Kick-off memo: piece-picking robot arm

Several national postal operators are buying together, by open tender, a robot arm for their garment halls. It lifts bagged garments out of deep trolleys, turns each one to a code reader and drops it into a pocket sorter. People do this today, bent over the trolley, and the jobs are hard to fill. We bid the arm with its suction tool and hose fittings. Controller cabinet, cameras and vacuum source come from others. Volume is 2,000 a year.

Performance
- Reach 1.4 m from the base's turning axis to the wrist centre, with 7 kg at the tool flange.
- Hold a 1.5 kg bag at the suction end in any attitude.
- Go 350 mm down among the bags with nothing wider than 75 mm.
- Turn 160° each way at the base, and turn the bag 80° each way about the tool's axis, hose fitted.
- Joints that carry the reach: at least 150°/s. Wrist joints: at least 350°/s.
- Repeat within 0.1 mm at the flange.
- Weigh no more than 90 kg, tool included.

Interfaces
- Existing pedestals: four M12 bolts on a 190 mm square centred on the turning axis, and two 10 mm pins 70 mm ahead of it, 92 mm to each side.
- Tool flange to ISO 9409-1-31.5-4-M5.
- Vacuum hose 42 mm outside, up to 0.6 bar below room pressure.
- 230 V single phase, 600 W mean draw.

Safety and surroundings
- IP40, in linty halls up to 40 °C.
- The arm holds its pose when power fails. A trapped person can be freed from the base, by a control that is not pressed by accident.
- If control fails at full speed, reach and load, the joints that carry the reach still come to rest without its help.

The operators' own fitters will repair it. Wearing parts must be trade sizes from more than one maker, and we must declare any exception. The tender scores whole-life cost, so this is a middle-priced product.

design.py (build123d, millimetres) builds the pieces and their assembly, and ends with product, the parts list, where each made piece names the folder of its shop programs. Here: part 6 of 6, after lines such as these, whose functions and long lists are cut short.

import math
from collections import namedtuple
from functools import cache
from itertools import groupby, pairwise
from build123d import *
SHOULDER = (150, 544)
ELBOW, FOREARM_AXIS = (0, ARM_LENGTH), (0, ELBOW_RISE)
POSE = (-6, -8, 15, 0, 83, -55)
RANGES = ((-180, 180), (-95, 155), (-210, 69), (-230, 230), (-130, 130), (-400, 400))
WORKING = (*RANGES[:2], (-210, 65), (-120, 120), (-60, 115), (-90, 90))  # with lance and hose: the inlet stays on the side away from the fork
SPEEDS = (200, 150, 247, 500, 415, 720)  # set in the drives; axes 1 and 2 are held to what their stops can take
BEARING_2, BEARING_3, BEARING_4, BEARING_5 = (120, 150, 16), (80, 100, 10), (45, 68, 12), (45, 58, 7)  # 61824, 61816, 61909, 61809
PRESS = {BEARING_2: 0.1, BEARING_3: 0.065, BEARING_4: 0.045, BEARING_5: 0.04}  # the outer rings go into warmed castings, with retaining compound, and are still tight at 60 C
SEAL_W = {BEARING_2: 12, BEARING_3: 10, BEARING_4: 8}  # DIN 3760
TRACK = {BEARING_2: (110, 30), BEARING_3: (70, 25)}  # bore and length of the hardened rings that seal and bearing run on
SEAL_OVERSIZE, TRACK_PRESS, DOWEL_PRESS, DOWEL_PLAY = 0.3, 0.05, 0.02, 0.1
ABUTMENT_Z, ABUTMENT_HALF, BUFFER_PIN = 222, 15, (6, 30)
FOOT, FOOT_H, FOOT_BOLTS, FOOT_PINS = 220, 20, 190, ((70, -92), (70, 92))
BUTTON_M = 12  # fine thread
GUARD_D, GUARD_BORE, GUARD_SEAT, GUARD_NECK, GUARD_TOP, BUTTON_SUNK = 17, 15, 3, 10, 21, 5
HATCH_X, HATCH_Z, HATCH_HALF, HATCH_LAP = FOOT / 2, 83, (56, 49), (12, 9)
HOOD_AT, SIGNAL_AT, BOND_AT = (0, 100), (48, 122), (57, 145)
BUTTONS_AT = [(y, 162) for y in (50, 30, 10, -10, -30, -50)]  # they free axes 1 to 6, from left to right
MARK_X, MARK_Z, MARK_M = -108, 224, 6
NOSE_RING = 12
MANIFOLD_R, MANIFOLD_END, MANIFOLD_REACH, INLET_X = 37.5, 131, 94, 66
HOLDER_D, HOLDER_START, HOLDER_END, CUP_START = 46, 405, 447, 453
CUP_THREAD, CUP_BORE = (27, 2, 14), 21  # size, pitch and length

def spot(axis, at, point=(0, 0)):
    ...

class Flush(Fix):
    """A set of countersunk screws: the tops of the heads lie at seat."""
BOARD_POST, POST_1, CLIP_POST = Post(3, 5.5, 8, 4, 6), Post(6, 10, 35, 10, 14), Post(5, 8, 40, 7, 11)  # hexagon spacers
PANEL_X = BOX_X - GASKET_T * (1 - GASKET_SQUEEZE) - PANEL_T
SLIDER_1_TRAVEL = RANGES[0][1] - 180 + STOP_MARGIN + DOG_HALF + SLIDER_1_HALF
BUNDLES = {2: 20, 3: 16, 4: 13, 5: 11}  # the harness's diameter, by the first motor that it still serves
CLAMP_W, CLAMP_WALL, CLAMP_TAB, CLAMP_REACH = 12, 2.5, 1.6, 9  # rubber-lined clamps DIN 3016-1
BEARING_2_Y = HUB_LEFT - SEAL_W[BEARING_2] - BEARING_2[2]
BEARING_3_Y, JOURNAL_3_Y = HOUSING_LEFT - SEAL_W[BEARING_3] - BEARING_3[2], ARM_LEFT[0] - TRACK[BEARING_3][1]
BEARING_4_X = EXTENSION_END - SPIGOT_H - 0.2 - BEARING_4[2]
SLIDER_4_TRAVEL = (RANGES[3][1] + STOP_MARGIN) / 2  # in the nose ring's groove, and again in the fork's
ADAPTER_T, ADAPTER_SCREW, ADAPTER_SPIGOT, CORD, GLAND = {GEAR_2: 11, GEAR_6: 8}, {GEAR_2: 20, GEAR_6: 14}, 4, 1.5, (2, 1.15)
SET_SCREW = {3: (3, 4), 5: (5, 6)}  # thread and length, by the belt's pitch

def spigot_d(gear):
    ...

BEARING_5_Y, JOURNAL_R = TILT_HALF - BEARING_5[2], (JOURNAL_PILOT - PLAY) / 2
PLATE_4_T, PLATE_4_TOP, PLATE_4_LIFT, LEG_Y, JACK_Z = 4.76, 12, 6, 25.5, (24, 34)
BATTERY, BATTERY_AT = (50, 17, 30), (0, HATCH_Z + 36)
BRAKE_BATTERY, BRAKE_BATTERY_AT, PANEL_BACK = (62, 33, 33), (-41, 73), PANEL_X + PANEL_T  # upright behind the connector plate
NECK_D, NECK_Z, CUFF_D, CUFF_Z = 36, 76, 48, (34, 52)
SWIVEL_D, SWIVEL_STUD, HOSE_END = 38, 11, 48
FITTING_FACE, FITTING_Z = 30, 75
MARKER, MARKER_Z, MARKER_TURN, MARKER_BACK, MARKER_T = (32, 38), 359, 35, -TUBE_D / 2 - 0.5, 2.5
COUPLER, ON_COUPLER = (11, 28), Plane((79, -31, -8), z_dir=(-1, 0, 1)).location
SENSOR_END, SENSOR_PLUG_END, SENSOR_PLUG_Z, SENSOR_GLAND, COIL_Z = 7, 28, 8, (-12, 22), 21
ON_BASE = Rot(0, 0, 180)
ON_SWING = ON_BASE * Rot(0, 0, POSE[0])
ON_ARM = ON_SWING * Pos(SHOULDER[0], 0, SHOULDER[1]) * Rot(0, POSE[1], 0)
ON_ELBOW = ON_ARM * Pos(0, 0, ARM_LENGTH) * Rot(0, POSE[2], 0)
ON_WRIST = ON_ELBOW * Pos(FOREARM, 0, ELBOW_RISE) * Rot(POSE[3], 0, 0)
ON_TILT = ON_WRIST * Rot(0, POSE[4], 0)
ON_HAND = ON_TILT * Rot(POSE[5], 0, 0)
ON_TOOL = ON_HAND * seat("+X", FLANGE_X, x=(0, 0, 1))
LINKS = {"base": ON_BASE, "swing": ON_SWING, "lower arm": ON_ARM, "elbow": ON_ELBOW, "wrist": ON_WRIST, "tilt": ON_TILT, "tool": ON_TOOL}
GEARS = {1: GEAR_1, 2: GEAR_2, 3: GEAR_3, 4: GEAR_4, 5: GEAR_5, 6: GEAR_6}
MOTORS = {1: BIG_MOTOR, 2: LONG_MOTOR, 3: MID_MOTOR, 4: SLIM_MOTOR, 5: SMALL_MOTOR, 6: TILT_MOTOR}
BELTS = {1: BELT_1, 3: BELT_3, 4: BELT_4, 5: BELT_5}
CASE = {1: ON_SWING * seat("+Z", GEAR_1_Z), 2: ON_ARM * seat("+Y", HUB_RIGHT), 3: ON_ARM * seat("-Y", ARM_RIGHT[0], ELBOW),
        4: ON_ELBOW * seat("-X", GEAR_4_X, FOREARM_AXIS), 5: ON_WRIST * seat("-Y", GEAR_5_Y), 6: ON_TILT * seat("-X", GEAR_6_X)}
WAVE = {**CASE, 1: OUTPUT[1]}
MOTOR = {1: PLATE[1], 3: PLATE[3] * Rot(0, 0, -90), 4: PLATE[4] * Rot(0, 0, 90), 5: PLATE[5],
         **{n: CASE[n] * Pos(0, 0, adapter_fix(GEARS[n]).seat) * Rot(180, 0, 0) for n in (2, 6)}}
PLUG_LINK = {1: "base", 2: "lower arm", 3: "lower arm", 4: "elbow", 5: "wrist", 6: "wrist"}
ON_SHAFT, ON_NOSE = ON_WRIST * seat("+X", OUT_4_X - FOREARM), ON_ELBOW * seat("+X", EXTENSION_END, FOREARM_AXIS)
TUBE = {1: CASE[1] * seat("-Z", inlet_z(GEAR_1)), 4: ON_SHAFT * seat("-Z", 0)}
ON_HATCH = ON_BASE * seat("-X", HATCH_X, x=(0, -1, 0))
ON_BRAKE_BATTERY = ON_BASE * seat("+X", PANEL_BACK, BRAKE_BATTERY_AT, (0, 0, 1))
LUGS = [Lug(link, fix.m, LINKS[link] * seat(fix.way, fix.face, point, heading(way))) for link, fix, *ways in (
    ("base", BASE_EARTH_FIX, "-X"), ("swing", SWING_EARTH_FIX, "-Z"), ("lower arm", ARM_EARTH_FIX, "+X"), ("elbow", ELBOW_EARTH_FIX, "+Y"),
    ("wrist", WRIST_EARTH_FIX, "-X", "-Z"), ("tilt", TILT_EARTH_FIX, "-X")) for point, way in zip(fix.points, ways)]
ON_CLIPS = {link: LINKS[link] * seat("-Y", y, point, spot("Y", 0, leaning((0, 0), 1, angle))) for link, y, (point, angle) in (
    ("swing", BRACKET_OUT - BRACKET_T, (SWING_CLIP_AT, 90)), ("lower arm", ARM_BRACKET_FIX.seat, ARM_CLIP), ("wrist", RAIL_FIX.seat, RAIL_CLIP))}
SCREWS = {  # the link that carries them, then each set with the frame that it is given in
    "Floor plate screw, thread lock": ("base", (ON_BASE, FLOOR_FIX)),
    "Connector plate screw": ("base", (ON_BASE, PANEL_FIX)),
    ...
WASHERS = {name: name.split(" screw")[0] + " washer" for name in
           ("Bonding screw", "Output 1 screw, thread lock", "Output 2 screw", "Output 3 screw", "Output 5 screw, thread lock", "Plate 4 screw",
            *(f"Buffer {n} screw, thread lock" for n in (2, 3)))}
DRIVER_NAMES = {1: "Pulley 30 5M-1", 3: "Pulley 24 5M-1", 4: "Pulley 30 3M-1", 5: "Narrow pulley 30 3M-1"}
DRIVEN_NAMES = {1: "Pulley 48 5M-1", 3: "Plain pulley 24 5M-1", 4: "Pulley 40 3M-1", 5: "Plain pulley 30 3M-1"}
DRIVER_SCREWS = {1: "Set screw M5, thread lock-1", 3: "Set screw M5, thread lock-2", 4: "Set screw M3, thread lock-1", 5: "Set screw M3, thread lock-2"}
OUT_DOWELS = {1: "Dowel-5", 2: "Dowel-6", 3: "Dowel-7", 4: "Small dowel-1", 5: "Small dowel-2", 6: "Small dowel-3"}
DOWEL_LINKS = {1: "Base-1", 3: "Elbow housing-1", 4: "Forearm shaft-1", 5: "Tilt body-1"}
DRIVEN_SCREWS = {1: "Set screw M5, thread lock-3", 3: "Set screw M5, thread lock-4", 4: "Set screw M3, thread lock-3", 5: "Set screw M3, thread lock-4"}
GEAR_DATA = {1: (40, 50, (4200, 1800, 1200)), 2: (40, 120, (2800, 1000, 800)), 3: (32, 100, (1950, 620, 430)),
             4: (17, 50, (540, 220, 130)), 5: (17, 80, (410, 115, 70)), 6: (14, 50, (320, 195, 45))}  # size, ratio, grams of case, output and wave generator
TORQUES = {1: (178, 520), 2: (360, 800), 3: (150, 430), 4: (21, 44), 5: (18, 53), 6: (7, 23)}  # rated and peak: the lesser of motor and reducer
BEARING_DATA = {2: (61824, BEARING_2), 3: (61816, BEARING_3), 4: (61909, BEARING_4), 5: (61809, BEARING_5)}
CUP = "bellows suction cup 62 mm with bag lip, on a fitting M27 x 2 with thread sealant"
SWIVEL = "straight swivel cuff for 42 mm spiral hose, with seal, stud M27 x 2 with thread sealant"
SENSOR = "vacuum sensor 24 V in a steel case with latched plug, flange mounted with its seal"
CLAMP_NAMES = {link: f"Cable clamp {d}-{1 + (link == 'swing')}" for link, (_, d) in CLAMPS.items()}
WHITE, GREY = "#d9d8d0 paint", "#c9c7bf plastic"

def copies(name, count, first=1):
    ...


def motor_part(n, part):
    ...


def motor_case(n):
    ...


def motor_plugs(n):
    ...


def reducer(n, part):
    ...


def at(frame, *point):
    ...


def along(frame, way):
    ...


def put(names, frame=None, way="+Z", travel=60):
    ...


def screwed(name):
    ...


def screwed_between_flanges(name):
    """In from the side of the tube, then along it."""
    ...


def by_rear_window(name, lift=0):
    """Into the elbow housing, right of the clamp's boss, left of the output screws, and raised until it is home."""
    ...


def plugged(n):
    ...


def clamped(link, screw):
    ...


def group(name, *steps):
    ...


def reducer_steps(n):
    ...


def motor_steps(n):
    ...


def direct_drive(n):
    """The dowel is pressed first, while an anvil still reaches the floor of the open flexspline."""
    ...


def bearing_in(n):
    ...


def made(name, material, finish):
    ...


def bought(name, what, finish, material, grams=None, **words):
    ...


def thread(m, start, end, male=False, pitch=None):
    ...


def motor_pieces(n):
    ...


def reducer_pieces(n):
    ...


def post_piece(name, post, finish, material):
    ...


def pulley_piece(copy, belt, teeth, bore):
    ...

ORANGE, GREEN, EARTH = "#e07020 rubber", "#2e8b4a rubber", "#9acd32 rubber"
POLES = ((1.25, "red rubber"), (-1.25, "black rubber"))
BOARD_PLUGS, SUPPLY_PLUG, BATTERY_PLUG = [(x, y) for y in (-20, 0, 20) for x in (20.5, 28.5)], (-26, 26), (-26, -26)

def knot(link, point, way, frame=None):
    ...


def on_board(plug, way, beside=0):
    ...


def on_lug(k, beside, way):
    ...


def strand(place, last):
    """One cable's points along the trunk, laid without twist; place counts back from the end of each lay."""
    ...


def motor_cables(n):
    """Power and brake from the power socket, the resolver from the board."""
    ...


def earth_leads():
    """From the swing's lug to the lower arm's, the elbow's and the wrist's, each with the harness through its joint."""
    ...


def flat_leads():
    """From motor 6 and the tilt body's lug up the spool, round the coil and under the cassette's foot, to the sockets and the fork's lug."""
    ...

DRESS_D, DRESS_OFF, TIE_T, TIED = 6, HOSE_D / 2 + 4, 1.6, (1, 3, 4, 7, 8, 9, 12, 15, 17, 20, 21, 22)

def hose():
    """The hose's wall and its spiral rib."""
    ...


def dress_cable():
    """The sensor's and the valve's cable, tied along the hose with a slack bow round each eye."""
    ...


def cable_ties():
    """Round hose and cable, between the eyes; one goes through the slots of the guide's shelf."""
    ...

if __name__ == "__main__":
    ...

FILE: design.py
    pieces = [
        # The foundry delivers every casting solution treated and aged to T6 (ASTM B26: 165 MPa yield at least), before it is machined.
        *[made(name, "aluminium A356", WHITE) for name in ("Base", "Swing", "Swing support", "Swing cover", "Lower arm", "Arm support", "Arm cover",
                                                           "Elbow housing", "Housing cap", "Extension", "Wrist fork", "Wrist cover", "Tilt body", "Manifold")],
        *[made(name, "aluminium 6061-T6", WHITE) for name in ("Nose ring", "Tool adapter", "Suction tube", "Connector plate", "Board hatch", "Side cover", "Belt cover", "Swing lid")],
        *[made(name, "aluminium 6061-T6", "aluminium") for name in ("Motor adapter 2", "Motor adapter 6", "Motor bracket 4", "Motor plate 4", "Cup holder")],
        *[made(name, "steel C45", "blackened steel") for name in ("Forearm shaft", "Wrist journal", "Tool flange")],
        *[made(name, "steel C45", "zinc steel") for name in ("Stop dog", "Stop slider 1")],
        *[made(name, "rubber PU", "#d0cec4 rubber") for name in ("Base buffer", "Stop buffer", "Small stop buffer")],  # 55 Shore D; all buffers are renewed after a collision
        *[made(name, "mild steel S235", "zinc steel") for name in ("Motor plate 1", "Motor plate 3", "Motor plate 5", "Floor plate", "Harness hanger", "Stop slider 4")],
        *[made(name, "mild steel S235", "#a9a8a0 paint") for name in ("Swing bracket", "Hose guide")],
        *[made(name, "aluminium 6061-T6", "#a9a8a0 paint") for name in ("Hose rail", "Arm bracket")],
        *[made(name, "acetal (POM)", "white plastic") for name in ("Cable tube 1", "Cable tube 4", "Cable liner")],
        *[made(name, "PA6", GREY) for name in ("Hose clip", "Battery strap", "Brake battery strap")], *[made(name, "PA6-GF30", "black plastic") for name in ("Lead spool", "Lead wedge", "Lead cassette")],
        made("Marker plate", "ABS", GREY), made("Flare shell", "ABS", "#d9d8d0 plastic"), made("Connector gasket", "rubber NBR", "black rubber"), made("Measurement board", "FR4", "green plastic"),
        *[piece for n in MOTORS for piece in motor_pieces(n)],
        *[piece for n in GEARS for piece in reducer_pieces(n)],
        *[pulley_piece(DRIVER_NAMES[n], belt, belt.driver, MOTORS[n].shaft) for n, belt in BELTS.items()],
        *[pulley_piece(DRIVEN_NAMES[n], belt, belt.driven, GEARS[n].shaft) for n, belt in BELTS.items()],
        *[bought(f"Belt {n}", f"toothed belt HTD {belt.pitch}M, {belt.length} long, {belt.width} mm wide", "black rubber", "rubber CR") for n, belt in BELTS.items()],
        *[bought(f"Bearing {n} {side} ring", "sealed ball bearing {}-2RS C4 {} x {} x {}".format(code, *size), "steel", "bearing steel")
          for n, (code, size) in BEARING_DATA.items() for side in ("inner", "outer")],
        *[bought(f"Shaft seal {n}", f"radial shaft seal {size[0]} x {size[1]} x {SEAL_W[size]} NBR", "black rubber", "rubber NBR") for n, (_, size) in BEARING_DATA.items() if size in SEAL_W],
        *[bought(f"Track ring {n}", f"hardened and ground sleeve IR {TRACK[size][0]} x {size[0]} x {TRACK[size][1]}", "steel", "bearing steel") for n, (_, size) in BEARING_DATA.items() if size in TRACK],
        *[{f"O-ring {n}": {"bought": f"ORING {spigot_d(GEARS[n])}x{CORD}"}, f"Motor O-ring {n}": {"bought": f"ORING {MOTORS[n].pilot}x{CORD}"}} for n in (2, 6)],
        *[{name: {"bought": f"ISO{10642 if isinstance(row[1][1], Flush) else 4762} M{row[1][1].m}x{row[1][1].length}", "finish": "zinc steel"}} for name, row in SCREWS.items()],
        *[{washer: {"bought": f"ISO7089 M{SCREWS[name][1][1].m}"}} for name, washer in WASHERS.items()],
        *[{f"Set screw M{m}, thread lock": {"bought": f"ISO4026 M{m}x{length}"}} for m, length in SET_SCREW.values()],
        {"Dowel": {"bought": "ISO2338 6x16"}, "Buffer pin": {"bought": "ISO2338 6x30"}, "Small dowel": {"bought": "ISO2338 3x8"}, "Tool pin": {"bought": "ISO2338 5x14"}, "Insert": {"bought": "INSERT M3x6"}},
        *[bought(f"Cable clamp {d}", f"rubber-lined cable clamp DIN 3016-1, {d} x {CLAMP_W}", "zinc steel", "steel", d / 2) for d in BUNDLES.values()],
        *[bought(f"{size} plug", f"round keyed locking plug for power and brake, 6 poles {amps} A 250 V, with cable grip", "black plastic", "plastic", grams)
          for size, amps, grams in (("Large", 20, 14), ("Medium", 14, 8), ("Small", 5, 2))],
        bought("Resolver plug", "flat latching signal plug with D-shaped nose, 7 poles 1 A 50 V, with cable grip", "#2e8b4a plastic", "plastic", 1),
        bought("Small socket", "round keyed snap-in socket for power and brake, 6 poles 5 A 250 V", "black plastic", "plastic", 2),
        bought("Resolver socket", "flat snap-in socket with D-shaped mouth, 7 poles 1 A 50 V", "#2e8b4a plastic", "plastic", 1),
        bought("Swivel body", SWIVEL, GREY, "PVC", threads=[thread(CUP_THREAD[0], (0, 0, NECK_Z), (0, 0, NECK_Z + SWIVEL_STUD), True)]), bought("Swivel cuff", SWIVEL, GREY, "PVC"),
        bought("Earth lug", "cranked ring terminal M6 with serrated eye, for protective earth", "tin", "copper", 2),
        bought("Small earth lug", "cranked ring terminal M4 with serrated eye, for protective earth", "tin", "copper", 1),
        bought("Blind grommet", "blind grommet 48 mm", "light grey rubber", "rubber EPDM"),
        post_piece("Standoff", BOARD_POST, "brass", "brass"),
        *[post_piece(f"{name} spacer", post, "zinc steel", "steel") for name, post in (("Large", POST_1), ("Clamp", CLIP_POST))],
        bought("Backup battery", "primary lithium backup battery pack 7.2 V with protection, lead and keyed plug", "blue plastic", "plastic", 45),
        bought("Power socket", "heavy-duty connector size 10B, 42 poles 10 A 250 V, bulkhead housing and hood", "#b9bab5 paint", "aluminium", 210),
        bought("Power plug", "heavy-duty connector size 10B, 42 poles 10 A 250 V, bulkhead housing and hood", "#b9bab5 paint", "aluminium", 280),
        bought("Signal socket", "round connector 12 poles, flange socket and plug", "nickel", "brass", 30),
        bought("Signal plug", "round connector 12 poles, flange socket and plug", "nickel", "brass", 50),
        bought("Brake battery", "battery box 24 V with eight CR2 lithium cells, fuse, lead and keyed plug", "black plastic", "plastic", 100),
        bought("Calibration cap", "screw cap M6", "#d9d8d0 plastic", "PA6", threads=[thread(MARK_M, (0, 0, 0), (0, 0, -7), True)]),
        bought("Brake release button", "push button M12 x 1, changeover contact 24 V 4 A, with threaded neck", "nickel", "brass", 12,
               threads=[thread(BUTTON_M, (0, 0, start), (0, 0, end), True, 1) for start, end in ((0, -8), (GUARD_SEAT, GUARD_NECK))]),
        bought("Button guard", "aluminium guard collar M12 x 1 for a push button", "black paint", "aluminium", 4, threads=[thread(BUTTON_M, (0, 0, GUARD_SEAT), (0, 0, GUARD_NECK), pitch=1)]),
        bought("Vacuum sensor", SENSOR, "steel", "stainless steel", 35), bought("Sensor plug", SENSOR, "black plastic", "plastic", 4),
        bought("Cable coupler", "sensor cable plug and socket M8, 4 poles, mated", "light grey plastic", "plastic", 8),
        bought("Release valve", "solenoid vent valve 24 V 2 W, flange mounted with its seal", "aluminium", "aluminium", 45),
        bought("Cup fitting", CUP, "aluminium", "aluminium", threads=[thread(CUP_THREAD[0], (0, 0, HOLDER_END), (0, 0, HOLDER_END - CUP_THREAD[2]), True, CUP_THREAD[1])]),
        *[bought(name, CUP, finish, material) for name, finish, material in
          (("Suction cup bellows", "#c8e632 rubber", "silicone"), ("Lip ring", "black plastic", "PA6"), ("Bag lip", "#cfd060 rubber", "silicone"))]]

    carried = {
        "base": ["Base-1"],
        "swing": ["Swing-1", "Swing support-1", *copies("Swing cover", 2), reducer(1, "case"), reducer(2, "output"), "Bearing 2 inner ring-1", *copies("Stop buffer", 2),
                  *copies("Dowel", 2), "Dowel-6", "Stop dog-1", "Cable tube 1-1", "Track ring 2-1", "Cable liner-1", "Swing lid-1", "Earth lug-2", "Swing bracket-1", "Hose clip-1"],
        "lower arm": ["Lower arm-1", "Arm support-1", *copies("Arm cover", 2), reducer(2, "case"), reducer(3, "case"), *motor_case(2), *motor_case(3), "Motor adapter 2-1", "O-ring 2-1", "Motor O-ring 2-1",
                      "Motor plate 3-1", "Belt 3-1", "Bearing 2 outer ring-1", "Shaft seal 2-1", "Bearing 3 inner ring-1", *copies("Small stop buffer", 2), *copies("Dowel", 2, 3), "Track ring 3-1",
                      "Arm bracket-1", "Hose clip-2"],
        "elbow": ["Elbow housing-1", "Housing cap-1", "Extension-1", "Nose ring-1", reducer(3, "output"), reducer(4, "case"), *motor_case(4), "Motor plate 4-1", "Motor bracket 4-1", "Belt cover-1",
                  "Dowel-7", "Belt 4-1", "Bearing 3 outer ring-1", "Shaft seal 3-1", "Bearing 4 outer ring-1", "Shaft seal 4-1", *copies("Flare shell", 2)],
        "wrist": ["Wrist fork-1", "Forearm shaft-1", *copies("Wrist cover", 2), "Wrist journal-1", "Blind grommet-1", reducer(4, "output"), reducer(5, "case"), *motor_case(5),
                  "Motor plate 5-1", "Belt 5-1", "Bearing 4 inner ring-1", "Bearing 5 inner ring-1", "Hose guide-1", "Cable tube 4-1", "Clamp spacer-1", "Small dowel-1", "Small dowel-4",
                  "Lead cassette-1", "Small socket-1", "Resolver socket-1", "Hose rail-1", "Hose clip-3"],
        "tilt": ["Tilt body-1", reducer(5, "output"), reducer(6, "case"), *motor_case(6), "Motor adapter 6-1", "O-ring 6-1", "Motor O-ring 6-1", "Bearing 5 outer ring-1", "Small dowel-2",
                 "Lead spool-1", "Lead wedge-1", "Insert-1"],
        "tool": ["Tool flange-1", reducer(6, "output"), "Tool pin-1", "Tool adapter-1", "Manifold-1", "Vacuum sensor-1", "Sensor plug-1", "Release valve-1", "Suction tube-1",
                 "Marker plate-1", "Cup holder-1", "Cup fitting-1", "Suction cup bellows-1", "Lip ring-1", "Bag lip-1", "Small dowel-3", "Swivel body-1", "Swivel cuff-1", "Cable coupler-1"],
        **{f"slider {n}": [f"Stop slider {n}-1"] for n in (1, 4)},
        **{f"rotor {n}": [motor_part(n, "rotor"), *([DRIVER_NAMES[n], DRIVER_SCREWS[n]] if n in BELTS else [reducer(n, "wave generator")])] for n in GEARS},
        **{f"input {n}": [reducer(n, "wave generator"), DRIVEN_NAMES[n], DRIVEN_SCREWS[n]] for n in BELTS}}
    for name, (link, *sets) in SCREWS.items():
        carried[link] += [copy for part in (name, WASHERS.get(name)) if part for copy in copies(part, sum(len(fix.points) for _, fix in sets))]

    chain = list(LINKS)
    axes = {n: along(frame, way) for n, (frame, way) in enumerate(((ON_SWING, "+Z"), (ON_ARM, "+Y"), (ON_ELBOW, "+Y"), (ON_WRIST, "+X"), (ON_TILT, "+Y"), (ON_HAND, "+X")), 1)}
    motor_link = {n: chain[n - 1 + (n == 2)] for n in GEARS}
    for n, link in PLUG_LINK.items():
        carried[link] += motor_plugs(n)
    for link, name in CLAMP_NAMES.items():
        carried[link].append(name)
    for lug, name in zip(LUGS[2:], copies("Small earth lug", 5)):
        carried[lug.link].append(name)

    # The harness is threaded before its plugs, clamps and the covers go on, and the hose last; they have no step of their own
    order = [
        put("Base-1"), put(OUT_DOWELS[1], ON_BASE), put("Earth lug-1", LUGS[0].place, travel=200), *screwed("Base earth screw"), put("Calibration cap-1", ON_BASE, "-X"), *screwed("Calibration screw"),
        put(copies("Buffer pin", 2), ON_BASE), put(copies("Base buffer", 2), ON_BASE), put("Stop slider 1-1", ON_BASE),
        group("swing", *reducer_steps(1), put("Cable tube 1-1", ON_SWING, travel=160), *screwed("Tube 1 screw, thread lock"), put("Swing-1", ON_SWING), *screwed("Case 1 screw"),
              put("Stop dog-1", ON_SWING, "-Z"), *screwed("Stop dog screw"), put(copies("Stop buffer", 2), ON_SWING, "+Y"), *screwed("Buffer 2 screw, thread lock"),
              put(copies("Dowel", 2), ON_SWING, "+Y"), put("Swing lid-1", ON_SWING), *screwed("Swing lid screw")),
        put("@swing", ON_BASE, "+Z", 120), *screwed("Output 1 screw, thread lock"),
        put(copies("Large spacer", 4), ON_BASE, "-Z", 200), group("motor 1", *motor_steps(1), put("Harness hanger-1", ON_BASE, "-Z"), *screwed("Hanger screw, thread lock")),
        put("@motor 1", ON_BASE, "-Z", 200), *screwed("Plate 1 screw"), plugged(1),
        direct_drive(2),
        group("lower arm", put("Lower arm-1"), bearing_in(2), put("Shaft seal 2-1", ON_ARM, "+Y"), put(copies("Dowel", 2, 3), ON_ARM, "+Y"),
              put("@drive 2", ON_ARM, "-Y", 170), *screwed("Case 2 screw")),
        put("@lower arm", ON_SWING, "+Y", 300), *screwed("Output 2 screw"),
        group("swing support", put("Swing support-1"), put("Track ring 2-1", ON_SWING, "-Y"), put("Cable liner-1", ON_SWING, "+Y")),
        put("@swing support", ON_SWING, "+Y"), *screwed("Swing support screw"), plugged(2),
        group("reducer 3", *reducer_steps(3)), put("@reducer 3", ON_ARM, "+Y", 80), *screwed("Case 3 screw"), put(copies("Small stop buffer", 2), ON_ARM, "+Y"), *screwed("Buffer 3 screw, thread lock"),
        group("motor 3", *motor_steps(3)), put("@motor 3", ON_ARM, "-Y", 170), *screwed("Plate 3 screw"), plugged(3),
        group("elbow", put("Elbow housing-1"), put(OUT_DOWELS[3], ON_ELBOW, "-Y"), bearing_in(3), put("Shaft seal 3-1", ON_ELBOW, "+Y")),
        put("@elbow", ON_ELBOW, "+Y", 80), *screwed("Output 3 screw"), group("arm support", put("Arm support-1"), put("Track ring 3-1", ON_ARM, "-Y")),
        put("@arm support", ON_ARM, "+Y"), *screwed("Arm support screw"), *screwed("Support foot screw"),
        group("reducer 4", *reducer_steps(4)), put("@reducer 4", ON_ELBOW, "+X"), *screwed("Case 4 screw"),
        by_rear_window("Motor bracket 4-1"), *screwed("Bracket 4 screw, thread lock"), put("Belt 4-1", ON_ELBOW, "-X", 200),
        group("motor 4", *motor_steps(4)), by_rear_window("@motor 4", PLATE_4_LIFT), *screwed("Plate 4 screw"), *screwed("Jack screw, thread lock"), plugged(4),
        put("Belt cover-1", ON_ELBOW), *screwed("Belt cover screw"),
        group("shaft", put("Forearm shaft-1"), put("Small dowel-4", ON_SHAFT), put(OUT_DOWELS[4], ON_SHAFT, "-Z"), put("Cable tube 4-1", TUBE[4])), put("@shaft", ON_SHAFT, travel=100), *screwed("Output 4 screw"),
        group("extension", put("Extension-1"), bearing_in(4)), put("@extension", ON_NOSE, "+Z", 290), *screwed_between_flanges("Extension screw"),
        put("Flare shell-1", ON_ELBOW), put("Flare shell-2", ON_ELBOW, "-Z"), *screwed("Flare screw, nylon patch"),
        put("Nose ring-1", ON_NOSE), *screwed_between_flanges("Nose ring screw"), put("Shaft seal 4-1", ON_NOSE), put("Stop slider 4-1", ON_NOSE),  # its grease holds the slider
        put("Wrist fork-1", ON_WRIST, "+X"), *screwed("Wrist fork screw"), put("Blind grommet-1", ON_WRIST, "+X", 170), put("Clamp spacer-1", ON_WRIST, "+Y", 110),
        group("tilt", put("Tilt body-1"), put(OUT_DOWELS[5], ON_TILT, "-Y"),
              {"put": ["Small earth lug-5"], "path": [list(Vector(along(ON_TILT, way)) * length) for way, length in (("+Y", 10), ("-Z", 20), ("+Y", 70))]},
              *screwed("Tilt earth screw"), bearing_in(5)),
        put("@tilt", ON_TILT, "+X", 120),
        group("reducer 5", *reducer_steps(5)), put("@reducer 5", ON_WRIST, "-Y"), *screwed("Case 5 screw"), *screwed("Output 5 screw, thread lock"),
        put("Wrist journal-1", ON_WRIST, "+Y"), *screwed("Journal screw"),
        group("motor 5", *motor_steps(5)), put("@motor 5", ON_WRIST, "-Y", 110), *screwed("Plate 5 screw, thread lock"),
        direct_drive(6), put("@drive 6", ON_TILT, "+X", 120), *screwed("Case 6 screw"), put("Tool flange-1", ON_TOOL), *screwed("Output 6 screw"),
        group("spool", put("Lead spool-1"), put("Insert-1", ON_TILT, "+Y")), put("@spool", ON_TILT, "+Y"), put("Lead wedge-1", ON_TILT, "+Y"), *screwed("Spool screw, nylon patch"),
        group("cassette", put("Lead cassette-1"), put(["Small socket-1", "Resolver socket-1"], ON_WRIST, "+X", 14)), put("@cassette", ON_WRIST, "+Y"), *screwed("Cassette screw, nylon patch"),
        plugged(5), plugged(6), *clamped("base", "Base"), *clamped("swing", "Swing"), *clamped("lower arm", "Arm"), *clamped("elbow", "Elbow"), *clamped("wrist", "Wrist"),
        put("Side cover-1", ON_BASE, "-Y"), *screwed("Side cover screw"),
        put("Floor plate-1", ON_BASE, "-Z"), *screwed("Floor plate screw, thread lock"), put("Earth lug-2", LUGS[1].place), *screwed("Swing earth screw"),
        put("Small earth lug-1", LUGS[2].place), *screwed("Arm earth screw"), put("Small earth lug-2", LUGS[3].place), *screwed("Elbow earth screw"),
        put(copies("Small earth lug", 2, 3), LUGS[4].place), *screwed("Wrist earth screw"),
        group("hatch", put("Board hatch-1"), put(copies("Standoff", 4), ON_HATCH), put("Backup battery-1", ON_HATCH), put("Battery strap-1", ON_HATCH), *screwed("Battery strap screw, thread lock"),
              put("Measurement board-1", ON_HATCH), *screwed("Board screw, thread lock")),
        put("@hatch", ON_BASE, "+X"), *screwed("Hatch screw"),
        group("connectors", put("Connector plate-1"), put("Power socket-1", ON_BASE, "-X"), *screwed("Power socket screw"), put("Signal socket-1", ON_BASE, "-X"), *screwed("Signal socket screw"),
              put(copies("Brake release button", len(BUTTONS_AT)), ON_BASE, "-X"), put(copies("Button guard", len(BUTTONS_AT)), ON_BASE, "-X"),
              put("Brake battery-1", ON_BASE, "+X"), put("Brake battery strap-1", ON_BASE, "+X"), *screwed("Brake battery screw, thread lock"),
              *screwed("Bonding screw")),
        put("Connector gasket-1", ON_BASE, "-X"), put("@connectors", ON_BASE, "-X"), *screwed("Connector plate screw"),
        *[step for name, frame in (("Swing cover", ON_SWING), ("Arm cover", ON_ARM), ("Wrist cover", ON_WRIST))
          for step in (put(f"{name}-1", frame, "+Y"), put(f"{name}-2", frame, "-Y"), *screwed(f"{name} screw"))],
        put("Housing cap-1", ON_ELBOW, "-X"), *screwed("Housing cap screw"), put(["Power plug-1", "Signal plug-1"], ON_BASE, "-X"),
        put("Tool pin-1", ON_TOOL), put("Tool adapter-1", ON_TOOL), *screwed("Tool screw"),
        group("lance", put("Manifold-1"), put(["Vacuum sensor-1", "Sensor plug-1"], ON_TOOL, "-Y"),
              put("Release valve-1", ON_TOOL, "-X"), *screwed("Fitting screw"), put("Suction tube-1", ON_TOOL), *screwed("Lance screw, thread lock"), put("Cup holder-1", ON_TOOL),
              put("Marker plate-1", ON_TOOL * Rot(0, 0, MARKER_TURN), "-Y"), put(["Swivel body-1", "Swivel cuff-1"], ON_TOOL, "-Z")),
        put("@lance", ON_TOOL), *screwed("Manifold screw, thread lock"), put(["Cup fitting-1", "Suction cup bellows-1", "Lip ring-1", "Bag lip-1"], ON_TOOL),
        put("Swing bracket-1", ON_SWING, "-Y", 100), *screwed("Swing bracket screw, thread lock"), put("Hose clip-1", ON_CLIPS["swing"]), *screwed("Hose clip screw, thread lock"),
        put("Arm bracket-1", ON_ARM, "-Y"), *screwed("Arm bracket screw, thread lock"), put("Hose clip-2", ON_CLIPS["lower arm"]), *screwed("Arm clip screw, thread lock"),
        put("Hose rail-1", ON_WRIST, "-Y"), *screwed("Hose rail screw, thread lock"), put("Hose clip-3", ON_CLIPS["wrist"]), *screwed("Rail clip screw, thread lock"),
        put("Hose guide-1", ON_WRIST), *screwed("Hose guide screw, nylon patch"), put("Cable coupler-1", ON_TOOL, "-Y")]

    product = {
        "name": "Six-axis industrial piece-picking robot arm with suction tool",
        "yearly": 2000,
        "pieces": {name: piece for entry in pieces for name, piece in entry.items()},
        "bodies": carried,
        "joins": [*[[f"Bearing {n} outer ring-1", f"{outer}-1", "press"] for n, outer in ((2, "Lower arm"), (3, "Elbow housing"), (4, "Extension"), (5, "Tilt body"))],
                  *[[f"Shaft seal {n}-1", f"{outer}-1", "press"] for n, outer in ((2, "Lower arm"), (3, "Elbow housing"), (4, "Nose ring"))],
                  *[[f"Dowel-{k}", "Swing-1" if k < 3 else "Lower arm-1", "press"] for k in (1, 2, 3, 4)],
                  *[[f"Buffer pin-{k}", other, "press"] for k in (1, 2) for other in ("Base-1", f"Base buffer-{k}")],
                  ["Insert-1", "Lead spool-1", "press"],  # melted in
                  *[[f"{name} socket-1", "Lead cassette-1", "snap"] for name in ("Small", "Resolver")],
                  *[[name, DOWEL_LINKS.get(n, reducer(n, "output")), "press"] for n, name in OUT_DOWELS.items()], ["Small dowel-4", "Forearm shaft-1", "press"],
                  ["Track ring 2-1", "Swing support-1", "press"], ["Track ring 3-1", "Arm support-1", "press"], ["Cable tube 4-1", "Forearm shaft-1", "press"],
                  ["Blind grommet-1", "Wrist fork-1", "press"], ["Cable liner-1", "Swing support-1", "snap"],
                  *[["Suction tube-1", other, "glue"] for other in ("Manifold-1", "Cup holder-1", "Marker plate-1")]],
        "tolerances": {name: {"features": [{"at": list(point), "d": d, "size": [-band, band]}]} for name, point, d, band in (
            ("Lower arm", (0, BEARING_2_Y + 5, 0), BEARING_2[1] - PRESS[BEARING_2], 0.021), ("Elbow housing", (0, BEARING_3_Y + 5, 0), BEARING_3[1] - PRESS[BEARING_3], 0.011),
            ("Extension", (BEARING_4_X + 5, *FOREARM_AXIS), BEARING_4[1] - PRESS[BEARING_4], 0.01), ("Tilt body", (0, BEARING_5_Y + 3, 0), BEARING_5[1] - PRESS[BEARING_5], 0.01),
            ("Swing support", spot("Y", BEARING_2_Y + 5, SHOULDER), TRACK[BEARING_2][0] + TRACK_PRESS, 0.02), ("Arm support", spot("Y", BEARING_3_Y + 5, ELBOW), TRACK[BEARING_3][0] + TRACK_PRESS, 0.02))},
        # The ranges are the bare arm's. Axes 1 to 4 meet their stops just beyond them; 5 and 6 are limited by the controller alone.
        "joints": [*[{"name": f"axis {n}", "type": "hinge", "on": chain[n - 1], "moves": chain[n], "at": list((CASE[n] if n in (1, 4, 6) else LINKS[chain[n]]).position), "axis": axes[n],
                      "range": [end - POSE[n - 1] for end in RANGES[n - 1]]} for n in GEARS],
                   *[{"name": f"rotor {n}", "type": "hinge", "on": motor_link[n], "moves": f"rotor {n}", "at": list(MOTOR[n].position), "axis": axes[n]} for n in GEARS],
                   *[{"name": f"input {n}", "type": "hinge", "on": motor_link[n], "moves": f"input {n}", "at": list(WAVE[n].position), "axis": axes[n]} for n in BELTS],
                   *[{"name": f"slider {n}", "type": "hinge", "on": chain[n - 1], "moves": f"slider {n}", "at": list(frame.position), "axis": axes[n], "range": [-travel, travel]}
                     for n, frame, travel in ((1, ON_BASE * Pos(0, 0, ABUTMENT_Z), SLIDER_1_TRAVEL), (4, ON_NOSE * Pos(0, 0, NOSE_RING), SLIDER_4_TRAVEL))]],
        "followers": [{"joint": f"slider {n}", "between": [f"Stop slider {n}-1", driver], "pushed": True} for n, driver in ((1, "Stop dog-1"), (4, "Wrist fork-1"))],
        "stops": [*[{"joint": "slider 1", "at": side * SLIDER_1_TRAVEL, "between": ["Stop slider 1-1", name]} for side, name in zip((-1, 1), copies("Base buffer", 2))],
                  *[{"joint": "slider 4", "at": side * SLIDER_4_TRAVEL, "between": ["Stop slider 4-1", "Nose ring-1"]} for side in (-1, 1)]],
        # On axis 1 the flexspline stands and the case turns; on axis 2 the motor rides with the case.
        "couples": [*[{"follows": f"input {n}" if n in BELTS else f"rotor {n}", "drive": f"axis {n}", "ratio": {1: ratio + 1, 2: ratio}.get(n, -ratio),
                       "between": [reducer(n, "wave generator"), reducer(n, "case" if n < 3 else "output")], "unit": True} for n, (_, ratio, _) in GEAR_DATA.items()],
                    *[{"follows": f"rotor {n}", "drive": f"input {n}", "between": [DRIVER_NAMES[n], DRIVEN_NAMES[n]], "belt": f"Belt {n}-1"} for n in BELTS]],
        "drives": [{"joint": f"axis {n}", "by": [motor_part(n, "stator"), motor_part(n, "rotor")], "rated": rated, "peak": peak, "speed": SPEEDS[n - 1], "brake": True}
                   for n, (rated, peak) in TORQUES.items()],
        # The arm's 7 kg are rated at its flange, and include what the cup holds. The lance is rated 2 kg: held level, 636 mm from axis 5,
        # that asks 16.2 of its 18 N m, and 16.6 of axis 4's 21. A bagged garment weighs about 1 kg.
        "tools": [{"on": "Tool flange-1", "at": list(ON_TOOL.position), "payload_kg": 7}],
        # Rails, all from the controller's cabinet (230 V), whose two-channel stop circuit cuts the drives and drops the brakes:
        #   motor phases, 200 V from six drives, through the power socket: axis 1 5.5 A (17 peak), axis 2 6.6 A (20), axis 3 3.5 A (11), axis 4 1.4 A (4.2), axes 5 and 6 0.9 A (2.7); one orange cable each
        #     a phase has 2 of the socket's 10 A contacts in parallel on axis 1, 3 on axis 2, 2 on axis 3 and 1 on the wrist: 8.5 A a contact at most; with 9 for the brakes, 39 of 42
        #     phase cores are 1.5 mm2 on axes 1 and 2, 0.75 on axis 3, 0.34 on axis 4 and 0.25 on axes 5 and 6, under 5 A/mm2 at the rated current
        #   earth, a lead of 1.5 mm2 from the power socket to a screw of its own in base, swing, lower arm, elbow, wrist fork and tilt body: 0.05 ohm to the last; each motor has an earth core besides
        #   brakes, 24 V 2.3 A from the brake output, each by way of its release button, which when pressed feeds that brake alone from the brake battery: a pair in each orange cable
        #   board, 24 V 0.3 A and an RS-422 line through the signal socket; it excites and reads each resolver by a green cable of three screened pairs; without the 24 V it pulses them from the 7.2 V battery and goes on counting turns
        #   tool, 24 V 0.2 A from the cell's input and output module: the dark cable along the hose, to the vacuum sensor and the release valve
        "cables": [*[cable for n in GEARS for cable in motor_cables(n)], *earth_leads(), *flat_leads(),
                   {"d": 5, "finish": "grey rubber", "through": [knot("base", (PANEL_X + 10, *SIGNAL_AT), "+X"), knot("base", (-85, 62, 85), (1, 0, -0.8)),
                                                                 knot("base", (0, 68, 88), (1, 0, 0.1)), knot("base", (42, 8, 97), (0.3, -1, 0)), on_board(SUPPLY_PLUG, "-Z")]},
                   *[{"d": 1.6, "finish": finish, "through": [knot("base", (BATTERY_AT[0] + s, BATTERY_AT[1], BATTERY[2]), "+Z", ON_HATCH), knot("base", (s - 13, HATCH_Z + 25, 46), (-1, -0.8, 0), ON_HATCH),
                                                              on_board(BATTERY_PLUG, "-Z", s)]} for s, finish in POLES],
                   *[{"d": 3, "finish": "black rubber", "through": [knot("base", (PANEL_X + 18, y, z), "+X"), knot("base", (-128, 0.6 * y, 143), "-Z"),
                                                            knot("base", (PANEL_X + 10, y / 4, 124), "-X")]} for y, z in BUTTONS_AT],
                   *[{"d": 1.6, "finish": finish, "through": [knot("base", (s, 3, BRAKE_BATTERY[2]), (0, -0.6, 0.8), ON_BRAKE_BATTERY), knot("base", (s, -12, BRAKE_BATTERY[2] + 4.5), (0, -1, 0), ON_BRAKE_BATTERY),
                                                              knot("base", (PANEL_X + 10, -9, 84 + s), "-X")]} for s, finish in POLES],
                   {"d": 3, "finish": EARTH, "through": [knot("base", (PANEL_X + 10, -10, 112), (1, -0.7, 0)), knot("base", (-88, -58, 140), (1, -0.3, 0.6)),
                                                                    knot("base", (-50, -70, 166), (1, -0.2, 0.4)), on_lug(0, 1.6, "-X")]},
                   {"d": 3, "finish": EARTH, "through": [on_lug(0, -1.6, "+X"), knot("base", (-34, -78, 146), "-Z"), knot("base", (-6, -32, 80), (0.4, 1, 0)),
                                                                    *strand(0, 2)[:-1], on_lug(1, 1.6, "-X")]},
                   {"d": 18, "finish": "light grey rubber", "through": [knot("base", (PANEL_X - 112, *HOOD_AT), "-X"), knot("base", (-335, 15, 52), (0, 0.5, -1)), knot("base", (-270, 66, 10), (1, 0.3, 0))]},
                   {"d": 9, "finish": "black rubber", "through": [knot("base", (PANEL_X - 54, *SIGNAL_AT), "-X"), knot("base", (-322, 44, 80), (-0.1, 0, -1)), knot("base", (-250, 40, 6), (1, 0, -0.1))]},
                   *hose(),
                   {"d": DRESS_D, "finish": "#3a2f3a rubber", "through": [*dress_cable(), knot("tool", (0, 0, 0), "+Z", ON_TOOL * ON_COUPLER)]}, *cable_ties(),
                   {"d": 4.5, "finish": "light grey rubber", "through": [knot("tool", (0, 0, COUPLER[1]), "+Z", ON_TOOL * ON_COUPLER), knot("tool", (8, -42, 39), (-0.8, -0.1, 0.45)),
                                                                         knot("tool", (-SENSOR_GLAND[1], 1 - FITTING_FACE - SENSOR_PLUG_Z, FITTING_Z + SENSOR_GLAND[0]), (-0.4, 0, 1))]},
                   {"d": 4, "finish": "black rubber", "through": [knot("tool", (-SENSOR_PLUG_END, 1 - FITTING_FACE - SENSOR_PLUG_Z, FITTING_Z), "-X"), knot("tool", (-FITTING_FACE - 7, -10, FITTING_Z), (0.3, 1, 0))]}],
        "order": order,
        "show": [{"move": {"axis 1": 62, "axis 2": 22, "axis 3": -30, "axis 5": 8, "axis 6": 40}, "seconds": 1.3},
                 {"move": {"axis 2": 39, "axis 3": -12, "axis 5": -27}, "seconds": 0.9},
                 {"move": {"axis 2": 22, "axis 3": -36, "axis 5": 14}, "seconds": 0.8},
                 {"move": {"axis 1": 25, "axis 2": 5, "axis 3": -10, "axis 4": 40, "axis 5": -40, "axis 6": WORKING[5][0] - POSE[5]}, "seconds": 1.1},
                 {"move": {"axis 1": -120, "axis 2": 20, "axis 3": -5, "axis 4": 0, "axis 5": -15, "axis 6": 0}, "seconds": 1.5},
                 {"move": {"axis 1": 0, "axis 2": 0, "axis 3": 0, "axis 5": 0}, "seconds": 1.2}],
        "stands": False,
        "mounted": ["Base-1"],  # by four M12 bolts and two pins of the cell's pedestal
        "spec": {"grams": 81000,  # an estimate: about 78.5 kg for the arm, and the rest for tool and hose fittings
                 "volts": 230, "watts": 600, "ip": 40,  # the cabinet's supply and its mean draw
                 "flows": [{"of": "air", "bar": 0.6, "in": at(ON_TOOL, 0, 0, CUP_START), "out": at(ON_TOOL, INLET_X, 0, NECK_Z), "bore": 20}],  # below the room's pressure
                 "mates": [["Tool flange-1", "PCD 31.5"], ["Base-1", f"holes {FOOT_BOLTS}"]]}}
